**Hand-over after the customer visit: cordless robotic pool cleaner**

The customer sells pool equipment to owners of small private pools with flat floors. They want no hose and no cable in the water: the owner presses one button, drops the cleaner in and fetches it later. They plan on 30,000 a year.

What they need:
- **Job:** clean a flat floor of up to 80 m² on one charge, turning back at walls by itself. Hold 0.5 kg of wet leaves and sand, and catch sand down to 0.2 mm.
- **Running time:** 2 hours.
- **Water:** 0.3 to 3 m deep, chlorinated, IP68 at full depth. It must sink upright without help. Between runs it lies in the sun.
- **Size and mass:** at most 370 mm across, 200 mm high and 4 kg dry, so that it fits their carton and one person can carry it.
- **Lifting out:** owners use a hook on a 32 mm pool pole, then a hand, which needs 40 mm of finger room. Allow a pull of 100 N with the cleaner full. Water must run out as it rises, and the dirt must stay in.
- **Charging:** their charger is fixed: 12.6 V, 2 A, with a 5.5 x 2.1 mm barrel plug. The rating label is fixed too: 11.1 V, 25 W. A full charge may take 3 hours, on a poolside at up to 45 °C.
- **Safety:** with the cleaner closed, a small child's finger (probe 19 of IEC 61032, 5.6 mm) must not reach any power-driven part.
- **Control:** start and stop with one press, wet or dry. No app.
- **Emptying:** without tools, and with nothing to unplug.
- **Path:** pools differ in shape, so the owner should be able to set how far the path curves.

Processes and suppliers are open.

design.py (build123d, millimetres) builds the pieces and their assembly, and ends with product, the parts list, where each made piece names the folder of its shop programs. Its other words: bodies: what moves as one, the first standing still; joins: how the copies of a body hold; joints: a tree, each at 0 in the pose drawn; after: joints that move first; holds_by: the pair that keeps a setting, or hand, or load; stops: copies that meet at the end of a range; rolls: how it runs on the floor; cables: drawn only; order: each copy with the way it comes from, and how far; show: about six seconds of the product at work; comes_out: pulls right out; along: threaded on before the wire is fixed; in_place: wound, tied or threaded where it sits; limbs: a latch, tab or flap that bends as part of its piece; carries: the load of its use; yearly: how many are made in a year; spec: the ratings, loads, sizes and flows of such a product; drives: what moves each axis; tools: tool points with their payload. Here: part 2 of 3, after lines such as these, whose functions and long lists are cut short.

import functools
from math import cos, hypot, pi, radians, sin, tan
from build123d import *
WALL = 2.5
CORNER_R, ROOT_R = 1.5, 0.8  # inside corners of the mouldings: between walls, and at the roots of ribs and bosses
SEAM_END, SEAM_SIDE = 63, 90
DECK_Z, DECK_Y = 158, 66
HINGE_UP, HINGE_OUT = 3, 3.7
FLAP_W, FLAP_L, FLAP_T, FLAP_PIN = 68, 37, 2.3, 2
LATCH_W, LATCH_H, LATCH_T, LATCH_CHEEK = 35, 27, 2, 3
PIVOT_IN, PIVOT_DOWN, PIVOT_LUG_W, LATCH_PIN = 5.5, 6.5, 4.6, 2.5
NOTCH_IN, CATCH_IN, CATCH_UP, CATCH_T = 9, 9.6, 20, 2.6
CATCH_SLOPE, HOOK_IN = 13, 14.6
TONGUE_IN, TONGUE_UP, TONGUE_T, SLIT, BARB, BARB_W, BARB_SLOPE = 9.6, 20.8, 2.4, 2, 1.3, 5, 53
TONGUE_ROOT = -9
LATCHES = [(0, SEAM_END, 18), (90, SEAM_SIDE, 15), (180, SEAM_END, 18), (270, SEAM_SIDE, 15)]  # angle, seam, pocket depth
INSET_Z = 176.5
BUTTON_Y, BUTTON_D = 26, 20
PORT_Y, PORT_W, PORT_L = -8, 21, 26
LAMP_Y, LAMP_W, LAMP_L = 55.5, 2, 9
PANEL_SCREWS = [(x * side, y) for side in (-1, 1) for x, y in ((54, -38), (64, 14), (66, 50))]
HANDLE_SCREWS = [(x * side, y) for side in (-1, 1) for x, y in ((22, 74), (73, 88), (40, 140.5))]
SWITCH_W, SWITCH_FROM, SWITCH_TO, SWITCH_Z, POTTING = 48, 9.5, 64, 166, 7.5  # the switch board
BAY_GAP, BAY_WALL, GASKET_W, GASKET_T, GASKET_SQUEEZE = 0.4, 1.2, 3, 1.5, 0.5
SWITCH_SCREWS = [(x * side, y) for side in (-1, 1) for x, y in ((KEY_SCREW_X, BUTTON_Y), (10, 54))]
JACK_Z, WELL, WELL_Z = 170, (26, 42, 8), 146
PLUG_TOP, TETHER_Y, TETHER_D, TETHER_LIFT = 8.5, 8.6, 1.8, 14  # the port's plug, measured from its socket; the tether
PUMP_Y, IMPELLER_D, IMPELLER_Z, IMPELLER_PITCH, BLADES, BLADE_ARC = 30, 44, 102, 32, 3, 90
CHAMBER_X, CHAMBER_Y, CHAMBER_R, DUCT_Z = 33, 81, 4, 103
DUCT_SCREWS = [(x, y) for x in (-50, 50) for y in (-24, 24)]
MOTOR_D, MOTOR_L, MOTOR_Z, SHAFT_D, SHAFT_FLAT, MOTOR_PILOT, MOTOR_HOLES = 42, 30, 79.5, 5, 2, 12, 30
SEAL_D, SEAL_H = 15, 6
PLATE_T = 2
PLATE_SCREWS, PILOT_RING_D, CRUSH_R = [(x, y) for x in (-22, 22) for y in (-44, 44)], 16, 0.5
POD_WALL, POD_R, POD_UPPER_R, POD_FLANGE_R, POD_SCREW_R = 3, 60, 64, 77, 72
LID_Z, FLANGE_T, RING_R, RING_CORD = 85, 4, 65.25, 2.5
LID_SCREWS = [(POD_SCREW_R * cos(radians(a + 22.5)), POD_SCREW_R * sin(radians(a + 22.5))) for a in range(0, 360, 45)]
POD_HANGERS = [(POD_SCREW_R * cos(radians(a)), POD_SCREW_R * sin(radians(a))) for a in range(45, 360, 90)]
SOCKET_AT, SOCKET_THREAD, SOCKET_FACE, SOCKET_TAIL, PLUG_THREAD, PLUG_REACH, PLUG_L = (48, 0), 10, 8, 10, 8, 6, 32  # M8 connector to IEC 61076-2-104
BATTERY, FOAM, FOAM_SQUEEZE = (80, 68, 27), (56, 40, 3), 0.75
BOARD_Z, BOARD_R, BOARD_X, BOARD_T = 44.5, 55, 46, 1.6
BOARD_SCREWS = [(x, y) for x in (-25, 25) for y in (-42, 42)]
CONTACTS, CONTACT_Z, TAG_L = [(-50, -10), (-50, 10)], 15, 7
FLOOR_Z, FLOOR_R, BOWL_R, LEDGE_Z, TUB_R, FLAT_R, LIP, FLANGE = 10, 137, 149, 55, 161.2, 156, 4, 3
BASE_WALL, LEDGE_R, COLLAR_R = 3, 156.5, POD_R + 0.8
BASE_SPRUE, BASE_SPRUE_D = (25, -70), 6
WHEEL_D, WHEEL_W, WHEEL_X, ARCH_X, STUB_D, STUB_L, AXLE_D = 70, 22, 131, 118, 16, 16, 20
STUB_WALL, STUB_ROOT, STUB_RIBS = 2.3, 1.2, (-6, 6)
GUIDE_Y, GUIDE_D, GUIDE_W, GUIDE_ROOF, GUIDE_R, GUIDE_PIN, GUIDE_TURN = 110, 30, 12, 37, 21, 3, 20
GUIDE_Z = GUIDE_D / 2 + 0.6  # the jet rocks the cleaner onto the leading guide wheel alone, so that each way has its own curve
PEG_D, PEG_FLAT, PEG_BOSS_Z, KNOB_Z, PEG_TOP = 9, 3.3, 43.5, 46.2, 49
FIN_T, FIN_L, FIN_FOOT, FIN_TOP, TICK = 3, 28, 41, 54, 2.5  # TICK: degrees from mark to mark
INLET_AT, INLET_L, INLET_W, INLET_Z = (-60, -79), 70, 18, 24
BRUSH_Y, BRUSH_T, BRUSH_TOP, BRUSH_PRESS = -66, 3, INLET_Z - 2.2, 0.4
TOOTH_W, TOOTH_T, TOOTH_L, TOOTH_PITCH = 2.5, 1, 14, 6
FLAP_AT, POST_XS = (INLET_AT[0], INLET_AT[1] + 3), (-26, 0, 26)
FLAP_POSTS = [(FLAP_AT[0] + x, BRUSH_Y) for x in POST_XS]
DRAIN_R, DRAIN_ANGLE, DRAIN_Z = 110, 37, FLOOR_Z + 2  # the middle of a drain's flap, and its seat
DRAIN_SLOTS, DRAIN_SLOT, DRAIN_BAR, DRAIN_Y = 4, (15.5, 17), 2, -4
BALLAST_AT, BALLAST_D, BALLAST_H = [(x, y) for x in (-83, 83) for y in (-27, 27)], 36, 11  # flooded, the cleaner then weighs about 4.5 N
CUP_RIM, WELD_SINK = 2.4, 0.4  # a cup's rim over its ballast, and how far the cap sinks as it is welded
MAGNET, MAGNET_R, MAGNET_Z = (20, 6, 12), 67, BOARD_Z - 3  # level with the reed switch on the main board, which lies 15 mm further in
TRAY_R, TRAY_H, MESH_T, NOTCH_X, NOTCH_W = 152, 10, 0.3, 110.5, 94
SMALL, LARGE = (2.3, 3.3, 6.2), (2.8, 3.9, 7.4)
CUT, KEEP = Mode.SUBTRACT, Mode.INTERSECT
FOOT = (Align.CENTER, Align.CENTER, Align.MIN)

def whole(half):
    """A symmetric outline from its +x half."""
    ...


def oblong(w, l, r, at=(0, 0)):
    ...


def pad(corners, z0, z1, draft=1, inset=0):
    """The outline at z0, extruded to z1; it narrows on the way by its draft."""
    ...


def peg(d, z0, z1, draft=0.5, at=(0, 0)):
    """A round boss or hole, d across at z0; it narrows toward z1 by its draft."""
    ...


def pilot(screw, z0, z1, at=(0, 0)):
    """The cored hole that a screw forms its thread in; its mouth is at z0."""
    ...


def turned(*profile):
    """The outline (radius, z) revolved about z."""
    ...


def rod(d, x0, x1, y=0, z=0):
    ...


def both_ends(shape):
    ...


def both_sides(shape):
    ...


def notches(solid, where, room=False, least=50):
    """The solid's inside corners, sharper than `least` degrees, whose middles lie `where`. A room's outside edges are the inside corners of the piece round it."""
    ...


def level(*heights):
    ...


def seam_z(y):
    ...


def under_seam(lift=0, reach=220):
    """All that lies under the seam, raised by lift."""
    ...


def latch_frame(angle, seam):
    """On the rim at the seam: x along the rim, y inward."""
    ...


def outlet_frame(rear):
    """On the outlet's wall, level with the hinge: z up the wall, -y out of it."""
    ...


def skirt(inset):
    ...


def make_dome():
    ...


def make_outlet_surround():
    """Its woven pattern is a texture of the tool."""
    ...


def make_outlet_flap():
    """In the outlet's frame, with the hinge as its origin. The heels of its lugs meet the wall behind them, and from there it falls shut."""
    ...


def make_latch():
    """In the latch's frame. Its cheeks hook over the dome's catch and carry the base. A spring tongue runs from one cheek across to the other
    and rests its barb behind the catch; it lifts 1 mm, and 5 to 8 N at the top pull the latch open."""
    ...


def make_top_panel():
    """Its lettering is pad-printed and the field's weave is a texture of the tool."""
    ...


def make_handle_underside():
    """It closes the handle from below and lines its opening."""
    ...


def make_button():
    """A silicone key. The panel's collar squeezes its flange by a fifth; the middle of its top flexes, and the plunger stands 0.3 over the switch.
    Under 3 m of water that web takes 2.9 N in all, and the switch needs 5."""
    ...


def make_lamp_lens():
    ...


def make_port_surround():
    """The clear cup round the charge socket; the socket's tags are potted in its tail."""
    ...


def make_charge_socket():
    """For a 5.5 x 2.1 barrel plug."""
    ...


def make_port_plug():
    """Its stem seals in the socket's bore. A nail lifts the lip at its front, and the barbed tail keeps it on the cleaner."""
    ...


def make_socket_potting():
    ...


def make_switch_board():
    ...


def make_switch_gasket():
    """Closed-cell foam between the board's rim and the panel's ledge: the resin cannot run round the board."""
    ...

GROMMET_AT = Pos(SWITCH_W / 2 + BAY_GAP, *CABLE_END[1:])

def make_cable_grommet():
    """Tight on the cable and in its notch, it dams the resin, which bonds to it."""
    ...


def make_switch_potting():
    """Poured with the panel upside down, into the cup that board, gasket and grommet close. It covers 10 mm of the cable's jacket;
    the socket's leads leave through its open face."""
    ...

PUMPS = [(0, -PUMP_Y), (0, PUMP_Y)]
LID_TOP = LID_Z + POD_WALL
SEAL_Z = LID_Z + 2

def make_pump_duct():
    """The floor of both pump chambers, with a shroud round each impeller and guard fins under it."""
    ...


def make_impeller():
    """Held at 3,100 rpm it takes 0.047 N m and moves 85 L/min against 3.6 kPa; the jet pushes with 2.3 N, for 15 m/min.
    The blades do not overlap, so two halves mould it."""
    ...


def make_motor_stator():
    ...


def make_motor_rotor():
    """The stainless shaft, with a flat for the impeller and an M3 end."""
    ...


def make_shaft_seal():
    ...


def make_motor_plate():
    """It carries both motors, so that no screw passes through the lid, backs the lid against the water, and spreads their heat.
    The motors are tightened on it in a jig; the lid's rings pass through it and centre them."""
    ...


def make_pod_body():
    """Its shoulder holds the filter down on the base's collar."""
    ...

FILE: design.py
def make_pod_lid():
    spigot, ring, bore = POD_UPPER_R - POD_WALL - 0.25, MOTOR_Z + 0.1, MOTOR_PILOT / 2 + 0.15
    with BuildPart() as lid:
        add(turned((0, LID_Z), (spigot - 2, LID_Z), (spigot - 1.9, LID_Z - 3), (spigot - 0.6, LID_Z - 3), (spigot - 0.1, LID_Z - 2.3), (spigot, LID_Z), (POD_FLANGE_R, LID_Z), (POD_FLANGE_R - 0.04, LID_TOP), (0, LID_TOP)))
        with Locations(*PUMPS):
            add([peg(SEAL_D + 5, LID_TOP - 1, SEAL_Z + SEAL_H + 0.5, 1), peg(PILOT_RING_D, LID_Z + 1, ring, 1)])
            # One boss holds the shaft's seal and the motor's pilot, which six crush ribs centre
            add(turned((0, ring), (bore + 0.4, ring), (bore, ring + 0.4), (bore - 0.03, LID_Z), (3.5, LID_Z), (3.5, SEAL_Z), (SEAL_D / 2 - 0.03, SEAL_Z), (SEAL_D / 2 + 0.03, SEAL_Z + SEAL_H), (SEAL_D / 2 + 0.5, SEAL_Z + SEAL_H + 0.5), (0, SEAL_Z + SEAL_H + 0.5)), mode=CUT)
            with PolarLocations(MOTOR_PILOT / 2 + CRUSH_R - 0.02, 6):
                add(turned((0, ring + 0.3), (0.1, ring + 0.3), (CRUSH_R, ring + 1), (CRUSH_R, LID_Z + 0.5), (0, LID_Z + 0.5)))
        with Locations(*PLATE_SCREWS):
            add([peg(SMALL[2], LID_Z + 1, MOTOR_Z + PLATE_T, 1), peg(SMALL[2] + 0.3, LID_Z + 1, LID_TOP + 5, 1)])
            add(pilot(SMALL, MOTOR_Z, LID_TOP + 2.8), mode=CUT)
        # Ribs bear on the steel plate, which keeps the seals square to their shafts under 3 m of water
        add([pad(oblong(*size, 0, (x, 0)), LID_Z + 1, MOTOR_Z + PLATE_T) for x, size in ((-12, (1.8, 92)), (12, (1.8, 92)), (0, (64, 1.8)))])
        for at in POD_HANGERS:  # sockets that centre the duct's posts, and so its shrouds on the impellers
            add(peg(9.7, LID_TOP - 1, LID_TOP + 1.5, 1, at))
            add(peg(7.5, LID_TOP, LID_TOP + 2, -4, at), mode=CUT)
        add([peg(LARGE[1], LID_Z, LID_TOP, 0, at) for at in LID_SCREWS + POD_HANGERS], mode=CUT)
        add(peg(SOCKET_THREAD + 0.2, LID_Z, LID_TOP, 0, SOCKET_AT), mode=CUT)
    return lid.part


def make_pod_ring():
    with BuildPart() as ring:
        Torus(RING_R, RING_CORD / 2)
    return ring.part


def make_battery():
    with BuildPart() as pack:
        Box(*BATTERY, align=FOOT)
        fillet(pack.edges().filter_by(Axis.Y), 11)
    return pack.part


FOAM_PAD = oblong(*FOAM[:2], 4)


def make_foam_pad():
    with BuildPart() as foam:
        add(pad(FOAM_PAD, 0, FOAM[2], 0))
    return foam.part


def make_main_board():
    with BuildPart() as board:
        with BuildSketch():
            Circle(BOARD_R)
            Rectangle(2 * BOARD_X, 2 * BOARD_R + 2, mode=KEEP)
            with Locations(*BOARD_SCREWS):
                Circle(1.6, mode=CUT)
        extrude(amount=BOARD_T)
    return board.part


def make_pod_socket():
    """Fitted from inside, with a sealing ring in its flange and a potted back. The pod is closed and leak-tested before the panel is plugged in."""
    r, mate, floor = SOCKET_THREAD / 2, PLUG_THREAD / 2, SOCKET_FACE - PLUG_REACH - 1
    with BuildPart() as socket:
        add(turned((0, -SOCKET_TAIL), (r, -SOCKET_TAIL), (r, -2), (6.5, -2), (6.5, 0), (r, 0), (r, SOCKET_FACE - 0.4), (r - 0.4, SOCKET_FACE), (mate, SOCKET_FACE), (mate, floor), (2.7, floor), (2.7, SOCKET_FACE - 0.5), (0, SOCKET_FACE - 0.5)))
    return socket.part


def make_panel_plug():
    """Moulded on the panel's cable and keyed. z runs from the socket's face."""
    r = PLUG_THREAD / 2
    with BuildPart() as plug:
        add(turned((0, 0), (2.8, 0), (2.8, -PLUG_REACH), (r - 0.4, -PLUG_REACH), (r, 0.4 - PLUG_REACH), (r, 0), (5, 0), (5, 7), (4.5, 7), (4.5, 18), (3, PLUG_L - PLUG_REACH), (0, PLUG_L - PLUG_REACH)))
    return plug.part


def make_contact_tag():
    with BuildPart() as tag:
        with BuildSketch():
            Circle(3.25)
            with Locations((0, TAG_L / 2)):
                Rectangle(3, TAG_L)
            Circle(1.6, mode=CUT)
        extrude(amount=0.5)
    return tag.part


# ---------------------------------------------------------------- base and running gear

def bowl(inset):
    """The tub with its ledge for the filter and a flat behind each latch."""
    step = LEDGE_Z - BASE_WALL + inset
    with BuildPart() as tub:
        with BuildSketch(Plane.XZ) as side:
            Polygon((0, FLOOR_Z + inset), (FLOOR_R - 0.75 * inset, FLOOR_Z + inset), (BOWL_R - 0.75 * inset, step), (LEDGE_R - inset, step), (TUB_R - 0.1 - inset, SEAM_END - 1 + 0.2 * inset), (TUB_R + 0.3 - inset, 100 + inset), (0, 100 + inset), align=None)
            fillet([v for v in side.vertices() if v.X > 1 and v.Y == FLOOR_Z + inset], 8 - inset)
            fillet([v for v in side.vertices() if (v.X, v.Y) == (LEDGE_R - inset if inset else BOWL_R, step)], 2.5)  # the corner on the ledge, or the one under it
        revolve(axis=Axis.Z)
        add(pad(oblong(2 * FLAT_R, 2 * FLAT_R, 0), 104, 0, 0.55, inset - 0.15), mode=KEEP)
    return tub.part


def arch(inset):
    """The side opening that a main wheel stands in."""
    r = WHEEL_D / 2
    return Plane.YZ * pad([(r + 4.5, 0, 0), (r + 1.8, WHEEL_D + 2.5, r + 2.3), (-r - 1.8, WHEEL_D + 2.5, r + 2.3), (-r - 4.5, 0, 0)], ARCH_X - 2 * inset, 195, -1, -inset)


def guide_bay(inset):
    """The notch that a guide fork turns in."""
    return pad([(GUIDE_R, -180, 0), (GUIDE_R, GUIDE_R - GUIDE_Y, GUIDE_R - 1), (-GUIDE_R, GUIDE_R - GUIDE_Y, GUIDE_R - 1), (-GUIDE_R, -180, 0)], GUIDE_ROOF + inset, 0, -1.5, -inset)


def pivot_lugs():
    """Beside a latch, under the flange."""
    with BuildPart() as lugs:
        with BuildSketch(Plane.YZ.offset(LATCH_W / 2 + 0.3)):
            with Locations((PIVOT_IN, -PIVOT_DOWN)):
                Circle(3)
            Polygon((PIVOT_IN - 3.2, -2.5), (PIVOT_IN - 3, -PIVOT_DOWN), (PIVOT_IN, -PIVOT_DOWN - 3), (10.5, -PIVOT_DOWN - 3), (10.5, -2.5), align=None)
        lug = extrude(amount=PIVOT_LUG_W)
        mirror(lug, Plane.YZ)
    return lugs.part


def inlet_hole():
    return pad(oblong(INLET_L, INLET_W, 3, INLET_AT), INLET_Z, 0, -1.5)


def stub():
    """The tube that a main wheel's sleeve stands on, round the boss for its screw. z runs outward from the arch's wall."""
    r, inner, boss = STUB_D / 2, STUB_D / 2 - STUB_WALL, LARGE[2] / 2 - 0.2
    with BuildPart() as axle:
        with BuildSketch(Plane.XZ) as side:
            Polygon((0, -1), (r + 2, -1), (r + 2, 0), (r + 0.15, 0), (r, STUB_L - ROOT_R), (r - ROOT_R, STUB_L), (inner + 0.15, STUB_L), (inner, 0.4), (boss + 0.15, 0.4), (boss, STUB_L), (0, STUB_L), align=None)
            fillet([v for v in side.vertices() if v.Y == 0 and v.X < r + 1], STUB_ROOT)
            fillet([v for v in side.vertices() if abs(v.Y - 0.4) < 0.01], ROOT_R)
        revolve(axis=Axis.Z)
        add(pilot(LARGE, STUB_L + 1, 1), mode=CUT)
    return axle.part


GUIDES = [Rot(0, 0, half) * Pos(0, -GUIDE_Y, 0) for half in (0, 180)]

# Each drain lies by the rim, the front one where the water gathers when the cleaner hangs by its handle: x along the rim, y inward
DRAINS = [Rot(0, 0, DRAIN_ANGLE + half) * Pos(0, -DRAIN_R, DRAIN_Z) for half in (0, 180)]
DRAIN_SEAT = oblong(INLET_L + 8, INLET_W + 14, 5.5)
DRAIN_ROOT = BRUSH_Y - FLAP_AT[1]

# Beside the collar, x along it and y inward: two, because the dome fits either way round
MAGNETS = [Rot(0, 0, 45 + half) * Pos(0, -MAGNET_R, 0) for half in (0, 180)]


def drain_slots():
    pitch = DRAIN_SLOT[0] + DRAIN_BAR
    return [pad(oblong(*DRAIN_SLOT, 1.5, (pitch * (k - (DRAIN_SLOTS - 1) / 2), DRAIN_Y)), BASE_WALL, -1, -1) for k in range(DRAIN_SLOTS)]


@functools.cache
def base_outside():
    with BuildPart() as flange:
        add(skirt(-0.1))
        add(under_seam(), mode=KEEP)
        add(under_seam(-FLANGE), mode=CUT)
        add([latch_frame(angle, seam) * pad(oblong(LATCH_W + 0.6, 22, 0), -10, 10, 0) for angle, seam, _ in LATCHES], mode=CUT)
    with BuildPart() as base:
        add(bowl(0))
        add(flange.part)
        add([latch_frame(angle, seam) * pivot_lugs() for angle, seam, _ in LATCHES])
        add([*both_ends(arch(0)), *both_ends(guide_bay(0))], mode=CUT)
        fillet(notches(base.part, lambda spot: level(GUIDE_ROOF)(spot) or abs(abs(spot.X) - ARCH_X) < 0.01), CORNER_R)  # in the notches and arches
        fillet(notches(base.part, lambda spot: abs(spot.Z - seam_z(spot.Y) + FLANGE) < 0.2 and min(abs(spot.X), abs(spot.Y)) > LATCH_W / 2 + PIVOT_LUG_W + 1), ROOT_R)  # under the flange
        fillet(notches(base.part, lambda spot: abs(spot.Z - seam_z(spot.Y)) < 0.2), 0.5)  # on it, clear of the dome's rim
        add(both_ends(Plane.YZ * Pos(0, WHEEL_D / 2, ARCH_X) * stub()))
        add(both_ends(pad(oblong(INLET_L, BRUSH_T, 0.5, (INLET_AT[0], BRUSH_Y)), BRUSH_TOP, 0, -0.5)), mode=CUT)
        add([place * pad(DRAIN_SEAT, 0, -5, -3) for place in DRAINS], mode=CUT)
        fillet(notches(base.part, level(DRAIN_Z)), ROOT_R)
        add([place * peg(3.6, 1, -4, 0.5, (x, DRAIN_ROOT)) for place in DRAINS for x in POST_XS])  # the flaps' posts
        add(peg(BASE_SPRUE_D, FLOOR_Z, DRAIN_Z - 4, 1.2, BASE_SPRUE))  # the pip left by the sprue
    return base.part


@functools.cache
def base_room():
    """The dirt space, less what stands in it."""
    housing = arch(BASE_WALL) & pad(oblong(120, 120, 0, (ARCH_X - BASE_WALL + 60.3, 0)), 80, 0, -0.6)
    housing = housing.fillet(CORNER_R + BASE_WALL, notches(housing, lambda spot: spot.X < ARCH_X and spot.Z > 1, room=True))
    bay = guide_bay(BASE_WALL)
    bay = bay.fillet(CORNER_R + BASE_WALL, notches(bay, lambda spot: spot.Z > GUIDE_ROOF and spot.Y > -170, room=True))
    notch = oblong(120, NOTCH_W, 1, (NOTCH_X + 60, 0))
    fence = pad(notch, LEDGE_Z, 0, -0.6, -4.5) - pad(notch, LEDGE_Z + 1, 0, 0.6, -2.5)  # the filter's ledge goes on round each wheel housing
    stops = both_sides(pad(oblong(8, 2.4, 0.4, (FIN_T / 2 + 4.05, -14)), KNOB_Z + 1, GUIDE_ROOF, -0.6).rotate(Axis.Z, GUIDE_TURN))
    floor = FLOOR_Z + BASE_WALL
    with BuildPart() as room:
        add(bowl(BASE_WALL))
        add(both_ends(housing), mode=CUT)
        fillet(notches(room.part, lambda spot: abs(spot.Y) < NOTCH_W / 2 and spot.Z < SEAM_SIDE, room=True), CORNER_R)
        add([*both_ends(fence), *both_ends(bay), peg(2 * COLLAR_R + 4.6, LEDGE_Z, 0, -0.7)], mode=CUT)
        add([rib for y in STUB_RIBS for rib in both_ends(pad(oblong(ARCH_X - NOTCH_X + 2, 1.8, 0, ((ARCH_X + NOTCH_X) / 2 - 2.5, y)), LEDGE_Z - 1, 0, -0.5))], mode=CUT)  # behind each stub, from the housing to the fence
        add([place * pad(DRAIN_SEAT, BASE_WALL, -2, -3, -2.5) for place in DRAINS], mode=CUT)
        add(both_ends(pad(oblong(INLET_L + 4.6, INLET_W + 10.1, 3, (INLET_AT[0], INLET_AT[1] + 2.75)), INLET_Z, 0, -1.2)), mode=CUT)
        for at in BALLAST_AT:
            add(peg(BALLAST_D + 4.8, floor + BALLAST_H + CUP_RIM, 0, -0.7, at), mode=CUT)
            add(peg(BALLAST_D + 0.3, floor, 40, -0.6, at))
        with Locations(*GUIDES):
            add([peg(PEG_D + 5.4, PEG_BOSS_Z, GUIDE_ROOF, -1), *stops], mode=CUT)
        fillet(notches(room.part, lambda spot: spot.Z < LEDGE_Z - 2, room=True), ROOT_R)
        add([end for at in FLAP_POSTS for end in both_ends(peg(3.6, INLET_Z - 1, INLET_Z + 4, 0.5, at))], mode=CUT)
        width, thick, _ = MAGNET
        add([place * pad(oblong(width + 4.2, thick + 10, 1, (0, 2.9)), LEDGE_Z - 1, 0, -0.5) for place in MAGNETS], mode=CUT)
        add([place * pad(oblong(width + 0.6, thick + 0.6, 0.5), LEDGE_Z, MAGNET_Z, 0.5) for place in MAGNETS])
        add([place * pad(oblong(width - 2, thick - 1.4, 0.5), MAGNET_Z + 1, FLOOR_Z + BASE_WALL, 0.5) for place in MAGNETS])  # cored on below the magnet, which stands on the step
        with Locations(*GUIDES):
            for step, long in ((TICK, 3), (4 * TICK, 7)):  # the steering scale
                with PolarLocations(FIN_L + 3.5 - long / 2, round(2 * GUIDE_TURN / step) + 1, -90 - GUIDE_TURN, 2 * GUIDE_TURN, endpoint=True):
                    add(pad(oblong(long, 0.5, 0), GUIDE_ROOF + BASE_WALL - 0.3, GUIDE_ROOF + BASE_WALL + 0.5, 0))
    return room.part


def base_holes():
    """Through the base, along the pull."""
    return [peg(2 * COLLAR_R, LEDGE_Z, 0, -0.7), *both_ends(inlet_hole()), *both_ends(peg(PEG_D + 0.3, GUIDE_ROOF - 1, PEG_BOSS_Z, 0.5, (0, -GUIDE_Y))), *(place * slot for place in DRAINS for slot in drain_slots())]


def pivot_bore(x0=-23, x1=23):
    return rod(LATCH_PIN - 0.02, x0, x1, PIVOT_IN, -PIVOT_DOWN)


def make_base():
    with BuildPart() as base:
        add(base_outside())
        add(base_room(), mode=CUT)
        add(under_seam(LIP), mode=KEEP)
        add(base_holes(), mode=CUT)
        add([latch_frame(angle, seam) * pivot_bore() for angle, seam, _ in LATCHES], mode=CUT)
    return base.part


def make_main_wheel():
    """z runs outward from its middle plane. Two staggered rows of grooves make the tread."""
    r, half, hub = WHEEL_D / 2, WHEEL_W / 2, AXLE_D / 2 + 2.5
    with BuildPart() as wheel:
        with BuildSketch(Plane.XZ):
            Polygon((AXLE_D / 2 + 0.03, -half - 1), (hub, -half - 1), (hub + 0.3, half - 5), (r - 3.2, half - 5), (r - 2.9, -half), (r - 1, -half), (r - 0.3, 1 - half), (r, 0), (r - 0.3, half - 1), (r - 1.2, half), (r - 3.2, half), (r - 3.6, half - 2.6), (hub + 0.2, half - 2.6), (hub, half), (AXLE_D / 2 + ROOT_R, half), (AXLE_D / 2 + 0.25, half - 0.6), align=None)
        revolve(axis=Axis.Z)
        with PolarLocations((r + hub - 3) / 2, 6):
            add(pad(oblong(r - hub - 1, 1.4, 0), half - 4, 3 - half, 0.7))
        for way, start in ((1, 0), (-1, 9)):
            with PolarLocations(r + 0.9, 20, start):
                add(pad(oblong(3.6, 2.4, 0), way * 1.5, way * (half + 1), -1), mode=CUT)
    return wheel.part


def make_wheel_pin():
    """A headed sleeve over the base's stub; the wheel runs on it. z runs outward from the arch's wall."""
    head, r, bore = WHEEL_X + WHEEL_W / 2 + 0.5 - ARCH_X, AXLE_D / 2, STUB_D / 2 + 0.08
    with BuildPart() as pin:
        add(turned((bore + 0.17, STUB_ROOT), (bore + 0.7, 0.5), (r - 0.6, 0.5), (r - 0.2, 1.1), (r, head), (r + 4, head), (r + 4, head + 1), (r + 3, head + 2), (r - 2.1, head + 2),
                   (r - 2.3, STUB_L + 2.2), (LARGE[1] / 2, STUB_L + 2.2), (LARGE[1] / 2, STUB_L), (bore, STUB_L)))
        fillet(notches(pin.part, level(STUB_L, STUB_L + 2.2, head)), ROOT_R)
    return pin.part


def make_guide_fork():
    inner, axle, crown_foot = GUIDE_W / 2 + 1, GUIDE_Z, GUIDE_ROOF - 3
    with BuildPart() as fork:
        with BuildSketch(Plane.YZ):
            with BuildLine():
                Polyline((4.5, axle), (12, crown_foot), (12, GUIDE_ROOF), (-12, GUIDE_ROOF), (-12, crown_foot), (-4.5, axle))
                ThreePointArc((-4.5, axle), (0, axle - 4.4), (4.5, axle))
            make_face()
        extrude(amount=inner + 4, both=True)
        add(pad(oblong(2 * inner + 6.4, 26, 0), GUIDE_ROOF + 1, 0, 0.5), mode=KEEP)
        add(pad(oblong(2 * inner - 0.4, 30, 0), crown_foot, 0, -0.5), mode=CUT)
        add(peg(PEG_D, GUIDE_ROOF, PEG_TOP))
        with Locations((0, PEG_FLAT + 3, KNOB_Z)):
            Box(12, 6, 5, align=FOOT, mode=CUT)
        add(pilot(SMALL, PEG_TOP, GUIDE_ROOF), mode=CUT)
        add(rod(GUIDE_PIN - 0.02, -15, 15, 0, axle), mode=CUT)
    return fork.part


def make_steering_knob():
    """Inside the base: two fingers turn its fin, which points at the scale, and the rubber washer under it keeps the setting.
    The first mark gives arcs of 2.5 m radius, the second 1.3 m, the last 0.3 m."""
    fin = lambda root: whole([(0.4, -FIN_L, 0), (FIN_T / 2, 4 - FIN_L, 0), (FIN_T / 2, -root, 0)])
    with BuildPart() as knob:
        add(peg(PEG_D + 5.4, KNOB_Z, PEG_TOP + 2, 1))
        add([pad(fin(5), KNOB_Z, FIN_TOP, 0.6), pad(fin(9), KNOB_Z, FIN_FOOT, 0.6)])
        with BuildSketch(Plane.XY.offset(KNOB_Z)):  # keyed on the peg's flat
            Circle(PEG_D / 2)
            with Locations((0, PEG_FLAT + 3.02)):
                Rectangle(12, 6, mode=CUT)
        extrude(amount=PEG_TOP - KNOB_Z, mode=CUT)
        add(peg(SMALL[1], KNOB_Z, PEG_TOP + 3, 0), mode=CUT)
    return knob.part


WASHER = (PEG_D + 0.3, PEG_D + 6.5, 3)  # squeezed by a tenth


def make_friction_washer():
    with BuildPart() as washer:
        Cylinder(WASHER[1] / 2, WASHER[2], align=FOOT)
        Cylinder(WASHER[0] / 2, WASHER[2], align=FOOT, mode=CUT)
    return washer.part


def make_guide_wheel():
    r, half, bore = GUIDE_D / 2, GUIDE_W / 2, GUIDE_PIN / 2 + 0.1
    side = [(bore, half + 0.5), (3.8, half + 0.5), (4, 1.1), (r - 2.6, 1.1), (r - 2.8 + 0.4, half), (r - 1.1, half), (r - 0.3, half - 1.2)]
    with BuildPart() as wheel:
        add(turned(*side, (r, 0), *((u, -z) for u, z in reversed(side))))
    return wheel.part


INLET_FLAP = oblong(INLET_L + 6, INLET_W + 12, 4, FLAP_AT)
INLET_FLAP_T, INLET_FLAP_HOLE = 1.5, 3.4


def make_inlet_flap():
    """Stretched over three posts; the inflow bends it up. The same flap hangs under each drain: suction holds it shut, and in air the water inside bends it down."""
    with BuildPart() as flap:
        add(pad(INLET_FLAP, 0, INLET_FLAP_T, 0))
        with Locations(*FLAP_POSTS):
            Cylinder(INLET_FLAP_HOLE / 2, INLET_FLAP_T, align=FOOT, mode=CUT)
    return flap.part


def make_flap_keeper():
    """Welded on the posts, it holds the flap's root down."""
    with BuildPart() as keeper:
        add(pad(oblong(INLET_L - 6, 6.4, 2, FLAP_POSTS[1]), 0, 2))
        add([peg(3.56, 0, 2, 1, at) for at in FLAP_POSTS], mode=CUT)
    return keeper.part


DRAIN_SCREEN = oblong(DRAIN_SLOTS * (DRAIN_SLOT[0] + DRAIN_BAR) + 6, DRAIN_SLOT[1] + 8, 3, (0, DRAIN_Y))


def make_drain_screen():
    """The filter's mesh, welded over a drain's slots: the dirt stays in."""
    with BuildPart() as screen:
        add(pad(DRAIN_SCREEN, 0, MESH_T, 0))
    return screen.part


def make_brush():
    """A soft comb beside an inlet; it lies flat in its mould. Its teeth reach 0.4 mm past the wheels, so that both brushes sweep whichever way the cleaner rocks,
    and are so slender that a brush carries under 0.3 N; grit passes between them. Three ribs and two pips grip in the slot, and about 15 N on the tab pull it out."""
    root, tab = TOOTH_L - BRUSH_PRESS, 10
    with BuildPart() as brush:
        with Locations((0, (BRUSH_TOP + root) / 2)):
            Box(INLET_L - 1.2, BRUSH_TOP - root, BRUSH_T - 0.2)
            with GridLocations(INLET_L / 2 - 8, 0, 3, 1):
                Box(1.5, 6, BRUSH_T + 0.3)
            Box(INLET_L + 0.4, 3, BRUSH_T - 1.4)
        with Locations((0, root - tab / 2 + 1)):
            Box(tab, tab - 2, BRUSH_T - 0.8)
        with Locations(*((side * (tab + 4 * TOOTH_PITCH + 8) / 2, root - TOOTH_L / 2) for side in (-1, 1))):
            with GridLocations(TOOTH_PITCH, 0, 5, 1):
                Box(TOOTH_W, TOOTH_L, TOOTH_T)
    return brush.part


def make_ballast():
    """Its chamfers clear the radius in the cup, either way up; each ends in a land, so that the punches have no feather edge."""
    r, edge, land = BALLAST_D / 2, ROOT_R / 2, 0.15
    foot = [(0, 0), (r - land - edge, 0), (r - land, edge), (r, edge)]
    with BuildPart() as disc:
        add(turned(*foot, *((u, BALLAST_H - z) for u, z in reversed(foot))))
    return disc.part


def make_ballast_cap():
    """The ridge under its flange is the weld's energy director. As it melts, three pips crush on the disc and hold it; the cap is drawn before it sinks"""
    r, spigot, flange = BALLAST_D / 2, WELD_SINK + 0.5, CUP_RIM + WELD_SINK
    with BuildPart() as cap:
        add(turned((0, flange), (r - 1.4, flange), (r - 1.3, spigot), (r - 0.2, spigot), (r + 0.2, spigot + 0.5), (r + 0.2, flange),
                   (r + 0.9, flange), (r + 1.25, CUP_RIM), (r + 1.35, CUP_RIM), (r + 1.7, flange), (r + 2.4, flange), (r + 2.37, flange + 1.6), (0, flange + 1.6)))
        with PolarLocations(r - 0.75, 3):
            add(peg(1, spigot, 0, 15))
    return cap.part


def make_magnet():
    """Through collar and pod it holds the reed switch on the main board closed; with the dome off, the motors have no supply."""
    with BuildPart() as bar:
        Box(*MAGNET, align=FOOT)
    return bar.part


def tray(inset, z0, z1, draft):
    """The filter's outline: round the pod, and notched for the wheel housings."""
    with BuildPart() as slab:
        add(peg(2 * (TRAY_R - inset), z0, z1, draft))
        add(peg(2 * (POD_R + 0.4 + inset), z0, z1, -draft), mode=CUT)
        add(both_ends(pad(oblong(60, NOTCH_W, 1, (NOTCH_X + 30, 0)), z0, z1, -draft, -inset)), mode=CUT)
    return slab.part


def spokes(width, z0, z1):
    return [pad(oblong(TRAY_R - POD_R, width, 0, ((TRAY_R + POD_R) / 2, 0)), z0, z1).rotate(Axis.Z, angle) for angle in range(0, 360, 45)]


def make_filter_mesh():
    """180 micron polyester."""
    with BuildPart() as mesh:
        add(tray(3, 0, MESH_T, 0))
    return mesh.part


def make_filter_frame():
    with BuildPart() as frame:
        add([tray(0, 0, 2, 1), tray(1.2, 2, TRAY_H, 1)])
        add(tray(9, 0, 2, -1).cut(*spokes(8, 0, 2)), mode=CUT)  # windows
        add(tray(3, 2, TRAY_H, -1).cut(*spokes(1.8, 2, TRAY_H)), mode=CUT)  # it leaves rims and ribs
        add(both_ends(pad(oblong(2.6, 26, 0.6, (0, 100)), 1.5, TRAY_H + 12, 0.7)))  # grips to lift it by
        add(make_filter_mesh(), mode=CUT)
    return frame.part


# ---------------------------------------------------------------- standard parts

def tapping_screw(d, length):
    head, high = {2.9: (5.5, 2.4), 3.5: (6.6, 2.9)}[d]
    with BuildPart() as screw:
        add(turned((0, -length), (0.1 * d, -length), (d / 2, 0.8 * d - length), (d / 2, 0), (head / 2, 0), (head / 2, 0.55 * high), (head / 3, high), (0, high)))
        with Locations((0, 0, high)):
            with PolarLocations(0, 2, 0, 180):
                Box(d, 0.7, high, mode=CUT)
    return screw.part


def m3_screw(length):
    with BuildPart() as screw:
        add(turned((0, -length), (1.15, -length), (1.5, 0.4 - length), (1.5, 0), (2.8, 0), (2.8, 1.1), (1.6, 2.4), (0, 2.4)))
    return screw.part


def nut(d, flats, high):
    with BuildPart() as hexagon:
        with BuildSketch():
            RegularPolygon(flats / 2, 6, major_radius=False)
            Circle(d / 2, mode=CUT)
        extrude(amount=high)
    return hexagon.part


def make_impeller_washer():
    with BuildPart() as washer:
        Cylinder(3.5, 0.5, align=FOOT)
        Cylinder(1.6, 0.5, align=FOOT, mode=CUT)
    return washer.part


def dowel(d, length):
    """A hinge pin. The straight knurl at its end, 0.3 over size, bites into the hole; it is drawn smooth"""
    with BuildPart() as pin:
        Cylinder(d / 2, length, align=FOOT)
        chamfer(pin.edges().filter_by(GeomType.CIRCLE), d / 10)
    return pin.part


# ---------------------------------------------------------------- assembly

ENDS = [Rot(0, 0, 0), Rot(0, 0, 180)]
UPWARD, ALONG_X = Rot(180, 0, 0), Rot(0, 90, 0)
LATCH_FRAMES = [latch_frame(angle, seam) for angle, seam, _ in LATCHES]
HINGES = [outlet_frame(rear) * Pos(0, -HINGE_OUT, 0) for rear in (False, True)]
INLET_FLAPS = [end * Pos(0, 0, INLET_Z) for end in ENDS]
DRAIN_FLAPS = [place * Rot(0, 180, 0) * Pos(-FLAP_AT[0], -FLAP_AT[1], 0) for place in DRAINS]
BATTERY_Z = FLOOR_Z + POD_WALL + FOAM[2] - FOAM_SQUEEZE

if __name__ == "__main__":
    surround, flap, latch, impeller = make_outlet_surround(), make_outlet_flap(), make_latch(), make_impeller()
    stator, rotor, seal, foam = make_motor_stator(), make_motor_rotor(), make_shaft_seal(), make_foam_pad()
    wheel, wheel_pin, fork, guide_wheel, knob, washer = make_main_wheel(), make_wheel_pin(), make_guide_fork(), make_guide_wheel(), make_steering_knob(), make_friction_washer()
    inlet_flap, keeper, brush, ballast, ballast_cap, magnet = make_inlet_flap(), make_flap_keeper(), make_brush(), make_ballast(), make_ballast_cap(), make_magnet()
    small_screw, large_screw, long_screw, motor_screw = tapping_screw(2.9, 9.5), tapping_screw(3.5, 13), tapping_screw(3.5, 16), m3_screw(6)
    flap_pin, latch_pin, guide_pin, contact, lock_nut = dowel(FLAP_PIN, 10), dowel(LATCH_PIN, 45), dowel(GUIDE_PIN, 20), m3_screw(12), nut(3, 5.5, 4)
    tag, impeller_washer, screen, short_screw = make_contact_tag(), make_impeller_washer(), make_drain_screen(), tapping_screw(2.9, 8)
    assembly = Compound(children=[
        Location() * make_base(),  # Base-1
        *[end * Pos(WHEEL_X, 0, WHEEL_D / 2) * ALONG_X * wheel for end in ENDS],  # Main wheel
        *[end * Pos(ARCH_X, 0, WHEEL_D / 2) * ALONG_X * wheel_pin for end in ENDS],  # Wheel pin
        *[end * Pos(ARCH_X + STUB_L + 2.2, 0, WHEEL_D / 2) * ALONG_X * large_screw for end in ENDS],  # Wheel screw
        *[place * fork for place in GUIDES],  # Guide fork
        *[place * Pos(0, 0, GUIDE_Z) * ALONG_X * guide_wheel for place in GUIDES],  # Guide wheel
        *[place * Pos(-10, 0, GUIDE_Z) * ALONG_X * guide_pin for place in GUIDES],  # Guide pin
        *[place * Pos(0, 0, (PEG_BOSS_Z + KNOB_Z - WASHER[2]) / 2) * washer for place in GUIDES],  # Friction washer
        *[place * knob for place in GUIDES],  # Steering knob
        *[place * Pos(0, 0, PEG_TOP + 2) * small_screw for place in GUIDES],  # Knob screw
        *[place * inlet_flap for place in INLET_FLAPS],  # Inlet flap
        *[place * inlet_flap for place in DRAIN_FLAPS],  # Drain flap
        *[place * Pos(0, 0, INLET_FLAP_T) * keeper for place in INLET_FLAPS + DRAIN_FLAPS],  # Flap keeper
        *[place * Pos(0, 0, BASE_WALL) * screen for place in DRAINS],  # Drain screen
        *[end * Pos(INLET_AT[0], BRUSH_Y, 0) * Rot(90, 0, 0) * brush for end in ENDS],  # Brush
        *[Pos(*at, FLOOR_Z + BASE_WALL) * ballast for at in BALLAST_AT],  # Ballast
        *[Pos(*at, FLOOR_Z + BASE_WALL + BALLAST_H) * ballast_cap for at in BALLAST_AT],  # Ballast cap
        *[place * Pos(0, 0, MAGNET_Z) * magnet for place in MAGNETS],  # Magnet
        *[place * latch for place in LATCH_FRAMES],  # Latch
        *[place * Pos(-22.5, PIVOT_IN, -PIVOT_DOWN) * ALONG_X * latch_pin for place in LATCH_FRAMES],  # Latch pin
        Pos(0, 0, LEDGE_Z) * make_filter_frame(),  # Filter frame-1
        Pos(0, 0, LEDGE_Z) * make_filter_mesh(),  # Filter mesh-1
        Location() * make_dome(),  # Dome-1
        *[end * surround for end in ENDS],  # Outlet surround
        *[place * flap for place in HINGES],  # Outlet flap
        *[place * Pos(x, 0, 0) * ALONG_X * flap_pin for place in HINGES for x in (-19.7, 9.7)],  # Flap pin
        Location() * make_top_panel(),  # Top panel-1
        *[Pos(*at, DECK_Z - WALL) * UPWARD * large_screw for at in PANEL_SCREWS],  # Panel screw
        Location() * make_handle_underside(),  # Handle underside-1
        *[Pos(*at, DECK_Z + 2.8) * UPWARD * small_screw for at in HANDLE_SCREWS],  # Handle screw
        Pos(0, BUTTON_Y, 0) * make_button(),  # Button-1
        Pos(0, LAMP_Y, 0) * make_lamp_lens(),  # Lamp lens-1
        Pos(0, 0, SWITCH_Z) * make_switch_board(),  # Switch board-1
        Pos(0, 0, SWITCH_Z + BOARD_T - GASKET_SQUEEZE / 2) * make_switch_gasket(),  # Switch gasket-1
        *[Pos(*at, SWITCH_Z) * UPWARD * short_screw for at in SWITCH_SCREWS],  # Switch screw
        GROMMET_AT * make_cable_grommet(),  # Cable grommet-1
        Pos(0, 0, SWITCH_Z) * make_switch_potting(),  # Switch potting-1
        Location() * make_port_surround(),  # Port surround-1
        Pos(0, PORT_Y, JACK_Z) * make_charge_socket(),  # Charge socket-1
        Pos(0, PORT_Y, JACK_Z) * make_socket_potting(),  # Socket potting-1
        Pos(0, PORT_Y, JACK_Z) * make_port_plug(),  # Port plug-1
        Location() * make_pump_duct(),  # Pump duct-1
        *[Pos(*at, DUCT_Z - WALL) * UPWARD * large_screw for at in DUCT_SCREWS],  # Duct screw
        Location() * make_pod_body(),  # Pod body-1
        Location() * make_pod_lid(),  # Pod lid-1
        Pos(0, 0, LID_Z - 0.38 * RING_CORD) * make_pod_ring(),  # Pod ring-1
        *[Pos(*at, LID_TOP) * large_screw for at in LID_SCREWS],  # Lid screw
        *[Pos(*at, LID_Z - FLANGE_T) * UPWARD * long_screw for at in POD_HANGERS],  # Hanger screw
        *[Pos(*at, FLOOR_Z) * UPWARD * contact for at in CONTACTS],  # Water contact
        *[Pos(*at, CONTACT_Z) * end * tag for at, end in zip(CONTACTS, ENDS)],  # Contact tag
        *[Pos(*at, CONTACT_Z + 0.5) * lock_nut for at in CONTACTS],  # Contact nut
        Pos(0, 0, BATTERY_Z) * make_battery(),  # Battery pack-1
        *[Pos(0, 0, z - FOAM_SQUEEZE / 2) * foam for z in (FLOOR_Z + POD_WALL, BATTERY_Z + BATTERY[2])],  # Foam pad
        Pos(0, 0, BOARD_Z) * make_main_board(),  # Main board-1
        *[Pos(*at, BOARD_Z + BOARD_T) * small_screw for at in BOARD_SCREWS],  # Board screw
        Pos(*SOCKET_AT, LID_Z) * make_pod_socket(),  # Pod socket-1
        Pos(*SOCKET_AT, LID_TOP) * nut(SOCKET_THREAD, 12, 2.5),  # Socket nut-1
        Pos(*SOCKET_AT, LID_Z + SOCKET_FACE) * make_panel_plug(),  # Panel plug-1
        Pos(0, 0, MOTOR_Z) * make_motor_plate(),  # Motor plate-1
        *[Pos(*at, MOTOR_Z) * UPWARD * small_screw for at in PLATE_SCREWS],  # Plate screw
        *[Pos(*at, MOTOR_Z) * stator for at in PUMPS],  # Motor stator
        *[Pos(*at, MOTOR_Z) * rotor for at in PUMPS],  # Motor rotor
        *[Pos(x, y + way * MOTOR_HOLES / 2, MOTOR_Z + PLATE_T) * motor_screw for x, y in PUMPS for way in (-1, 1)],  # Motor screw
        *[Pos(*at, SEAL_Z) * seal for at in PUMPS],  # Shaft seal
        *[Pos(*at, IMPELLER_Z) * impeller for at in PUMPS],  # Impeller
        *[Pos(*at, IMPELLER_Z + 10) * impeller_washer for at in PUMPS],  # Impeller washer
        *[Pos(*at, IMPELLER_Z + 10.5) * lock_nut for at in PUMPS],  # Impeller nut
    ])


def copies(name, count):
    return [f"{name}-{k + 1}" for k in range(count)]


def made(name, material, finish, **more):
    return {name: {"folder": name.lower().replace(" ", "_"), "material": material, "finish": finish, **more}}


def point(place, x=0, y=0, z=0):
    return [round(v, 3) for v in (place * Pos(x, y, z)).position]


def heading(place, x, y, z):
    return [round(v, 5) for v in (place * Pos(x, y, z)).position - place.position]


BLACK, GREY, TURQUOISE, STEEL = "#141416 plastic", "#424246 plastic", "#22d3e6 plastic", "stainless steel"
MOTOR = "brushless DC motor 4230, 12 V, 25 W, 0.05 N m at 3600 rpm, 5 mm stainless shaft"
RESIN = {"bought": "two-part polyurethane potting compound", "material": "polyurethane", "finish": "black plastic"}
SIDES, QUARTERS, SIDE_WHEELS = ("front", "rear"), ("front", "right", "rear", "left"), ("right", "left")
UP, DOWN = [0, 0, 1], [0, 0, -1]
LATCH_OPEN, TONGUE_LIFT, FLAP_OPEN, KEY_PRESS = 160, 4.5, (89.5, 80), 9
KEY_FLEX = 3.8

TOP = ["Dome-1", *copies("Outlet surround", 2), "Top panel-1", *copies("Panel screw", 6), "Handle underside-1", *copies("Handle screw", 6), "Button-1", "Lamp lens-1",
       "Switch board-1", "Switch gasket-1", *copies("Switch screw", 4), "Cable grommet-1", "Switch potting-1", "Port surround-1", "Charge socket-1", "Socket potting-1", "Pump duct-1", *copies("Duct screw", 4),
       "Pod body-1", "Pod lid-1", "Pod ring-1", *copies("Lid screw", 8), *copies("Hanger screw", 4), *copies("Water contact", 2), *copies("Contact tag", 2), *copies("Contact nut", 2), "Battery pack-1", *copies("Foam pad", 2), "Main board-1",
       *copies("Board screw", 4), "Pod socket-1", "Socket nut-1", "Panel plug-1", "Motor plate-1", *copies("Plate screw", 4), *copies("Motor stator", 2), *copies("Motor screw", 4), *copies("Shaft seal", 2)]

# Main board's plugs (x, y), and the height at which the wires leave them
BATTERY_PLUG, PANEL_PLUG, WATER_PLUG, MOTOR_PLUGS, PLUG_Z = (-38, -12), (39, 0), (-40, 10), [(38, -21), (38, 21)], BOARD_Z + BOARD_T + 10
LOOP_Z = MOTOR_Z - 8


def lead(d, colour, *stops):
    return {"d": d, "finish": f"{colour} rubber", "through": [["top", list(at), list(way)] for at, way in stops]}


product = {
    "name": "Cordless robotic pool cleaner",
    "yearly": 30000,
    "pieces": {
        **made("Dome", "ASA", BLACK),
        **made("Outlet surround", "ASA", "#333336 plastic"),
        **made("Outlet flap", "acetal (POM)", TURQUOISE),  # all acetal is a UV-stabilised copolymer, for sun and chlorine
        **made("Latch", "acetal (POM)", "#202022 plastic"),
        **made("Top panel", "ASA", GREY),
        **made("Handle underside", "ASA", BLACK),
        **made("Button", "silicone", "#6cc6d6 rubber"),
        **made("Lamp lens", "PC", "#0c0c10 plastic"),
        **made("Port surround", "PC", "clear"),
        **made("Port plug", "silicone", "#c4c4c8 rubber"),
        **made("Switch board", "FR4", "green"),
        **made("Switch gasket", "foam", "black foam"),
        **made("Cable grommet", "TPU", "black rubber"),
        **made("Pump duct", "ABS", BLACK),
        **made("Impeller", "PP-GF30", "#e8e8e0 plastic"),
        **made("Motor plate", "galvanised steel DX51D", "zinc steel"),
        **made("Pod body", "PC-ABS", "#d8dadc plastic"),
        **made("Pod lid", "PC-ABS", "#d8dadc plastic"),
        **made("Foam pad", "foam", "black foam"),
        **made("Main board", "FR4", "green"),
        **made("Base", "ASA", "#2c2c30 plastic"),
        **made("Main wheel", "PP", "#38383c plastic"),
        **made("Wheel pin", "acetal (POM)", BLACK),
        **made("Guide fork", "acetal (POM)", BLACK),
        **made("Guide wheel", "acetal (POM)", "#38383c plastic"),
        **made("Steering knob", "acetal (POM)", TURQUOISE),
        **made("Friction washer", "rubber EPDM", "black rubber"),
        **made("Inlet flap", "rubber EPDM", "black rubber"),
        **made("Drain flap", "rubber EPDM", "black rubber", folder="inlet_flap"),
        **made("Drain screen", "fabric", "#c8d0d6 fabric"),
        **made("Flap keeper", "ASA", "#2c2c30 plastic"),
        **made("Brush", "TPE", TURQUOISE),
        **made("Ballast", "sintered steel", "zinc steel"),
        **made("Ballast cap", "ASA", "#2c2c30 plastic"),
        **made("Filter frame", "PP", "#38383c plastic"),
        **made("Filter mesh", "fabric", "#c8d0d6 fabric"),
        "Motor stator": {"bought": MOTOR, "material": "steel", "finish": "zinc steel", "grams": 170,
                         "threads": [{"male": False, "d": 3, "pitch": 0.5, "from": [0, y, 0], "to": [0, y, -5]} for y in (-MOTOR_HOLES / 2, MOTOR_HOLES / 2)]},
        "Motor rotor": {"bought": MOTOR, "material": "stainless steel 316", "finish": STEEL, "grams": 9,
                        "threads": [{"male": True, "d": 3, "pitch": 0.5, "from": [0, 0, IMPELLER_Z - MOTOR_Z + 9.9], "to": [0, 0, IMPELLER_Z - MOTOR_Z + 16]}]},
        "Shaft seal": {"bought": "twin-lip rotary shaft seal 5 x 15 x 6, NBR, stainless spring", "material": "rubber NBR", "finish": "black rubber", "grams": 1.5},
        "Battery pack": {"bought": "lithium-ion battery pack 3S1P 26650, 11.1 V 4500 mAh, with protection board and thermistor", "material": "plastic", "finish": "#2a62c9 plastic", "grams": 295},
        "Magnet": {"bought": "plastic-bonded ferrite bar magnet 20 x 12 x 6, magnetised lengthwise", "material": "plastic", "finish": "black plastic", "grams": 5},
        "Charge socket": {"bought": "sealed DC socket 5.5 x 2.1, gold-plated, 24 V 3 A", "material": "brass", "finish": "nickel", "grams": 3},
        "Pod socket": {"bought": "circular connector M8 A, 4 pins, panel, rear mount, 30 V, 3 A, IP68, with leads", "material": "stainless steel 316", "finish": STEEL, "grams": 8,
                       "threads": [{"male": True, "d": SOCKET_THREAD, "pitch": 0.75, "from": [0, 0, 0], "to": [0, 0, SOCKET_FACE]},
                                   {"male": False, "d": PLUG_THREAD, "pitch": 1, "from": [0, 0, SOCKET_FACE - PLUG_REACH - 1], "to": [0, 0, SOCKET_FACE]}]},
        "Socket nut": {"bought": "connector lock nut M10 x 0.75", "material": "stainless steel 316", "finish": STEEL, "grams": 1, "threads": [{"male": False, "d": SOCKET_THREAD, "pitch": 0.75, "from": [0, 0, 0], "to": [0, 0, 2.5]}]},
        "Panel plug": {"bought": "moulded cable plug M8 A, 4 pins, straight, 30 V, 3 A, IP68, on PUR cable 4 x 0.34", "material": "polyurethane", "finish": "black plastic", "grams": 5,
                       "threads": [{"male": True, "d": PLUG_THREAD, "pitch": 1, "from": [0, 0, 0], "to": [0, 0, -PLUG_REACH]}]},
        "Switch potting": {**RESIN, "grams": 21},
        "Socket potting": {**RESIN, "grams": 1},
        "Pod ring": {"bought": "ORING 128x2.5", "material": "silicone", "finish": "#c8402c rubber"},
        "Water contact": {"bought": "self-sealing pan head screw M3 x 12, with a silicone ring under its head", "material": "stainless steel 316", "finish": STEEL,
                          "threads": [{"male": True, "d": 3, "pitch": 0.5, "from": [0, 0, 0], "to": [0, 0, -12]}]},
        "Motor screw": {"bought": "ISO7045 M3x6", "finish": STEEL},  # with a locking patch on its thread
        "Contact tag": {"bought": "solder tag M3, tinned", "material": "brass", "finish": "nickel"},
        **{name: {"bought": size, "material": "stainless steel 316", "finish": STEEL} for size, names in {
            "TAPPING 2.9x8": ["Switch screw"],
            "TAPPING 2.9x9.5": ["Knob screw", "Handle screw", "Board screw", "Plate screw"],
            "TAPPING 3.5x13": ["Wheel screw", "Panel screw", "Duct screw", "Lid screw"],
            "TAPPING 3.5x16": ["Hanger screw"],
            "knurled hinge pin 2 x 10": ["Flap pin"],
            "knurled hinge pin 2.5 x 45": ["Latch pin"],
            "knurled hinge pin 3 x 20": ["Guide pin"],
            "ISO7089 M3": ["Impeller washer"],
            "ISO10511 M3": ["Impeller nut", "Contact nut"],
        }.items() for name in names},
    },
    "bodies": {
        "base": ["Base-1"],
        "top": TOP,
        "filter": ["Filter frame-1", "Filter mesh-1"],
        "plug": ["Port plug-1"],
        **{f"{side} impeller": [f"{name}-{k}" for name in ("Motor rotor", "Impeller", "Impeller washer", "Impeller nut")] for k, side in enumerate(SIDES, 1)},
        **{f"{side} flap": [f"Outlet flap-{k}", f"Flap pin-{2 * k - 1}", f"Flap pin-{2 * k}"] for k, side in enumerate(SIDES, 1)},
        **{f"{side} fork": [f"{name}-{k}" for name in ("Guide fork", "Guide pin", "Steering knob", "Knob screw")] for k, side in enumerate(SIDES, 1)},
        **{f"{side} guide wheel": [f"Guide wheel-{k}"] for k, side in enumerate(SIDES, 1)},
        **{f"{side} wheel": [f"Main wheel-{k}"] for k, side in enumerate(SIDE_WHEELS, 1)},
        **{f"{side} latch": [f"Latch-{k}"] for k, side in enumerate(QUARTERS, 1)},
    },
    "joins": [  # the pins hold by their knurls; the rubber flaps are stretched over their posts, and the keepers welded on after them
        *([f"{name}-{k}", on, "press"] for k in (1, 2) for name, on in (
            ("Guide pin", f"Guide fork-{k}"), ("Shaft seal", "Pod lid-1"),
            ("Inlet flap", "Base-1"), ("Drain flap", "Base-1"), ("Brush", "Base-1"))),
        *([pin, f"Outlet flap-{k // 2 + 1}", "press"] for k, pin in enumerate(copies("Flap pin", 4))),
        *([pin, "Base-1", "press"] for pin in copies("Latch pin", 4)),
        *([cap, "Base-1", "weld"] for cap in copies("Ballast cap", 4) + copies("Flap keeper", 4) + copies("Drain screen", 2)),
        ["Cable grommet-1", "Switch potting-1", "glue"],
        ["Filter frame-1", "Filter mesh-1", "overmould"],
        *([surround, "Dome-1", "glue"] for surround in copies("Outlet surround", 2)),  # two-part methacrylate glue on the pegs, with a bond line of 0.2
        *([magnet, "Base-1", "glue"] for magnet in copies("Magnet", 2)),  # the filter's rim above keeps them in as well
        ["Foam pad-1", "Pod body-1", "glue"],
        ["Foam pad-2", "Battery pack-1", "glue"],
        ["Lamp lens-1", "Top panel-1", "glue"],
        ["Port surround-1", "Top panel-1", "glue"],
        ["Socket potting-1", "Port surround-1", "glue"],
        ["Socket potting-1", "Charge socket-1", "glue"],
        ["Switch potting-1", "Switch board-1", "glue"],
        ["Switch potting-1", "Top panel-1", "glue"],
    ],
    "joints": [
        {"name": "lift dome", "type": "slide", "on": "base", "moves": "top", "at": [0, 0, SEAM_SIDE], "axis": UP, "range": [0, 120], "comes_out": True, "holds_by": "hand", "after": {f"{side} latch": LATCH_OPEN for side in QUARTERS}},
        {"name": "lift filter", "type": "slide", "on": "base", "moves": "filter", "at": [0, 0, LEDGE_Z], "axis": UP, "range": [0, 45], "comes_out": True, "holds_by": "hand", "after": {**{f"{side} latch": LATCH_OPEN for side in QUARTERS}, "lift dome": 120}},
        {"name": "pull plug", "type": "slide", "on": "top", "moves": "plug", "at": [0, PORT_Y, JACK_Z], "axis": UP, "range": [0, TETHER_LIFT], "holds_by": ["Port plug-1", "Charge socket-1"]},
        *({"name": f"{side} impeller", "type": "hinge", "on": "top", "moves": f"{side} impeller", "at": [*at, MOTOR_Z], "axis": DOWN} for side, at in zip(SIDES, PUMPS)),
        *({"name": f"{side} flap", "type": "hinge", "on": "top", "moves": f"{side} flap", "at": point(place), "axis": heading(place, -1, 0, 0), "range": [0, wide], "holds_by": "load"} for side, place, wide in zip(SIDES, HINGES, FLAP_OPEN)),
        *({"name": f"{side} wheel", "type": "hinge", "on": "base", "moves": f"{side} wheel", "at": point(end, WHEEL_X, 0, WHEEL_D / 2), "axis": [1, 0, 0]} for side, end in zip(SIDE_WHEELS, ENDS)),
        *({"name": f"{side} fork", "type": "hinge", "on": "base", "moves": f"{side} fork", "at": point(place, z=GUIDE_ROOF), "axis": UP, "range": [-GUIDE_TURN, GUIDE_TURN], "holds_by": [f"Friction washer-{k}", f"Steering knob-{k}"]}
          for k, (side, place) in enumerate(zip(SIDES, GUIDES), 1)),
        *({"name": f"{side} guide wheel", "type": "hinge", "on": f"{side} fork", "moves": f"{side} guide wheel", "at": point(place, z=GUIDE_Z), "axis": [1, 0, 0]} for side, place in zip(SIDES, GUIDES)),
        # What holds a latch shut is the barb on its tongue, behind the dome's catch
        *({"name": f"{side} latch", "type": "hinge", "on": "base", "moves": f"{side} latch", "at": point(place, 0, PIVOT_IN, -PIVOT_DOWN), "axis": heading(place, 1, 0, 0), "range": [0, LATCH_OPEN],
           "after": {f"{side} tongue": TONGUE_LIFT}, "holds_by": [f"{side} tongue", "Dome-1"]} for k, (side, place) in enumerate(zip(QUARTERS, LATCH_FRAMES), 1)),
    ],
    "limbs": [
        {"name": "key", "of": "Button-1", "box": [[-KEY_FLEX, -KEY_FLEX, SWITCH_Z + BOARD_T + 5], [KEY_FLEX, KEY_FLEX, INSET_Z + 1]], "at": [0, BUTTON_Y + KEY_FLEX, INSET_Z + 0.8], "axis": [1, 0, 0], "range": [0, KEY_PRESS]},
        *({"name": f"{side} tongue", "of": f"Latch-{k}", "box": [[TONGUE_ROOT, TONGUE_IN - 0.4, CATCH_UP - 3], [LATCH_W / 2 - LATCH_CHEEK - 0.6, HOOK_IN + 1, TONGUE_UP + TONGUE_T + 0.5]],
           "at": point(place, TONGUE_ROOT, CATCH_IN + CATCH_T, TONGUE_UP + TONGUE_T / 2), "axis": heading(place, 0, -1, 0), "range": [0, TONGUE_LIFT]}
          for k, (side, place) in enumerate(zip(QUARTERS, LATCH_FRAMES), 1)),
        *({"name": f"{side} {kind}", "of": f"{kind.title()} flap-{k}", "box": [[INLET_AT[0] - 40, INLET_AT[1] - 14, -1], [INLET_AT[0] + 40, BRUSH_Y - 4, 3]], "at": point(place, INLET_AT[0], BRUSH_Y - 4, INLET_FLAP_T / 2), "axis": heading(place, -1, 0, 0), "range": [0, wide]}
          for kind, places, wide in (("inlet", INLET_FLAPS, 60), ("drain", DRAIN_FLAPS, 25)) for k, (side, place) in enumerate(zip(SIDES, places), 1)),
    ],
    "stops": [
        *({"joint": f"{side} flap", "at": 0, "between": [f"Outlet flap-{k}", "Dome-1"]} for k, side in enumerate(SIDES, 1)),
        *({"joint": f"{side} flap", "at": wide, "between": [f"Outlet flap-{k}", wall]} for k, (side, wide, wall) in enumerate(zip(SIDES, FLAP_OPEN, ("Top panel-1", "Dome-1")), 1)),
        *({"joint": f"{side} fork", "at": at, "between": [f"Steering knob-{k}", "Base-1"]} for k, side in enumerate(SIDES, 1) for at in (-GUIDE_TURN, GUIDE_TURN)),
        {"joint": "pull plug", "at": 0, "between": ["Port plug-1", "Charge socket-1"]},
        {"joint": "pull plug", "at": TETHER_LIFT, "between": ["Port plug-1", "Port surround-1"]},
        {"joint": "lift dome", "at": 0, "between": ["Dome-1", "Base-1"]},
        {"joint": "lift filter", "at": 0, "between": ["Filter frame-1", "Base-1"]},
    ],
    "rolls": {"along": [0, -1, 0], "wheels": [["right wheel", "Main wheel-1"], ["left wheel", "Main wheel-2"], ["front guide wheel", "Guide wheel-1"], ["rear guide wheel", "Guide wheel-2"]]},
    "drives": [{"joint": f"{side} impeller", "by": [f"Motor stator-{k}", f"Motor rotor-{k}"], "rated": 0.05, "peak": 0.08, "speed": 18600, "brake": False} for k, side in enumerate(SIDES, 1)],
    "tools": [{"on": "Base-1", "at": [0, 0, FLOOR_Z], "payload_kg": 0.5}],
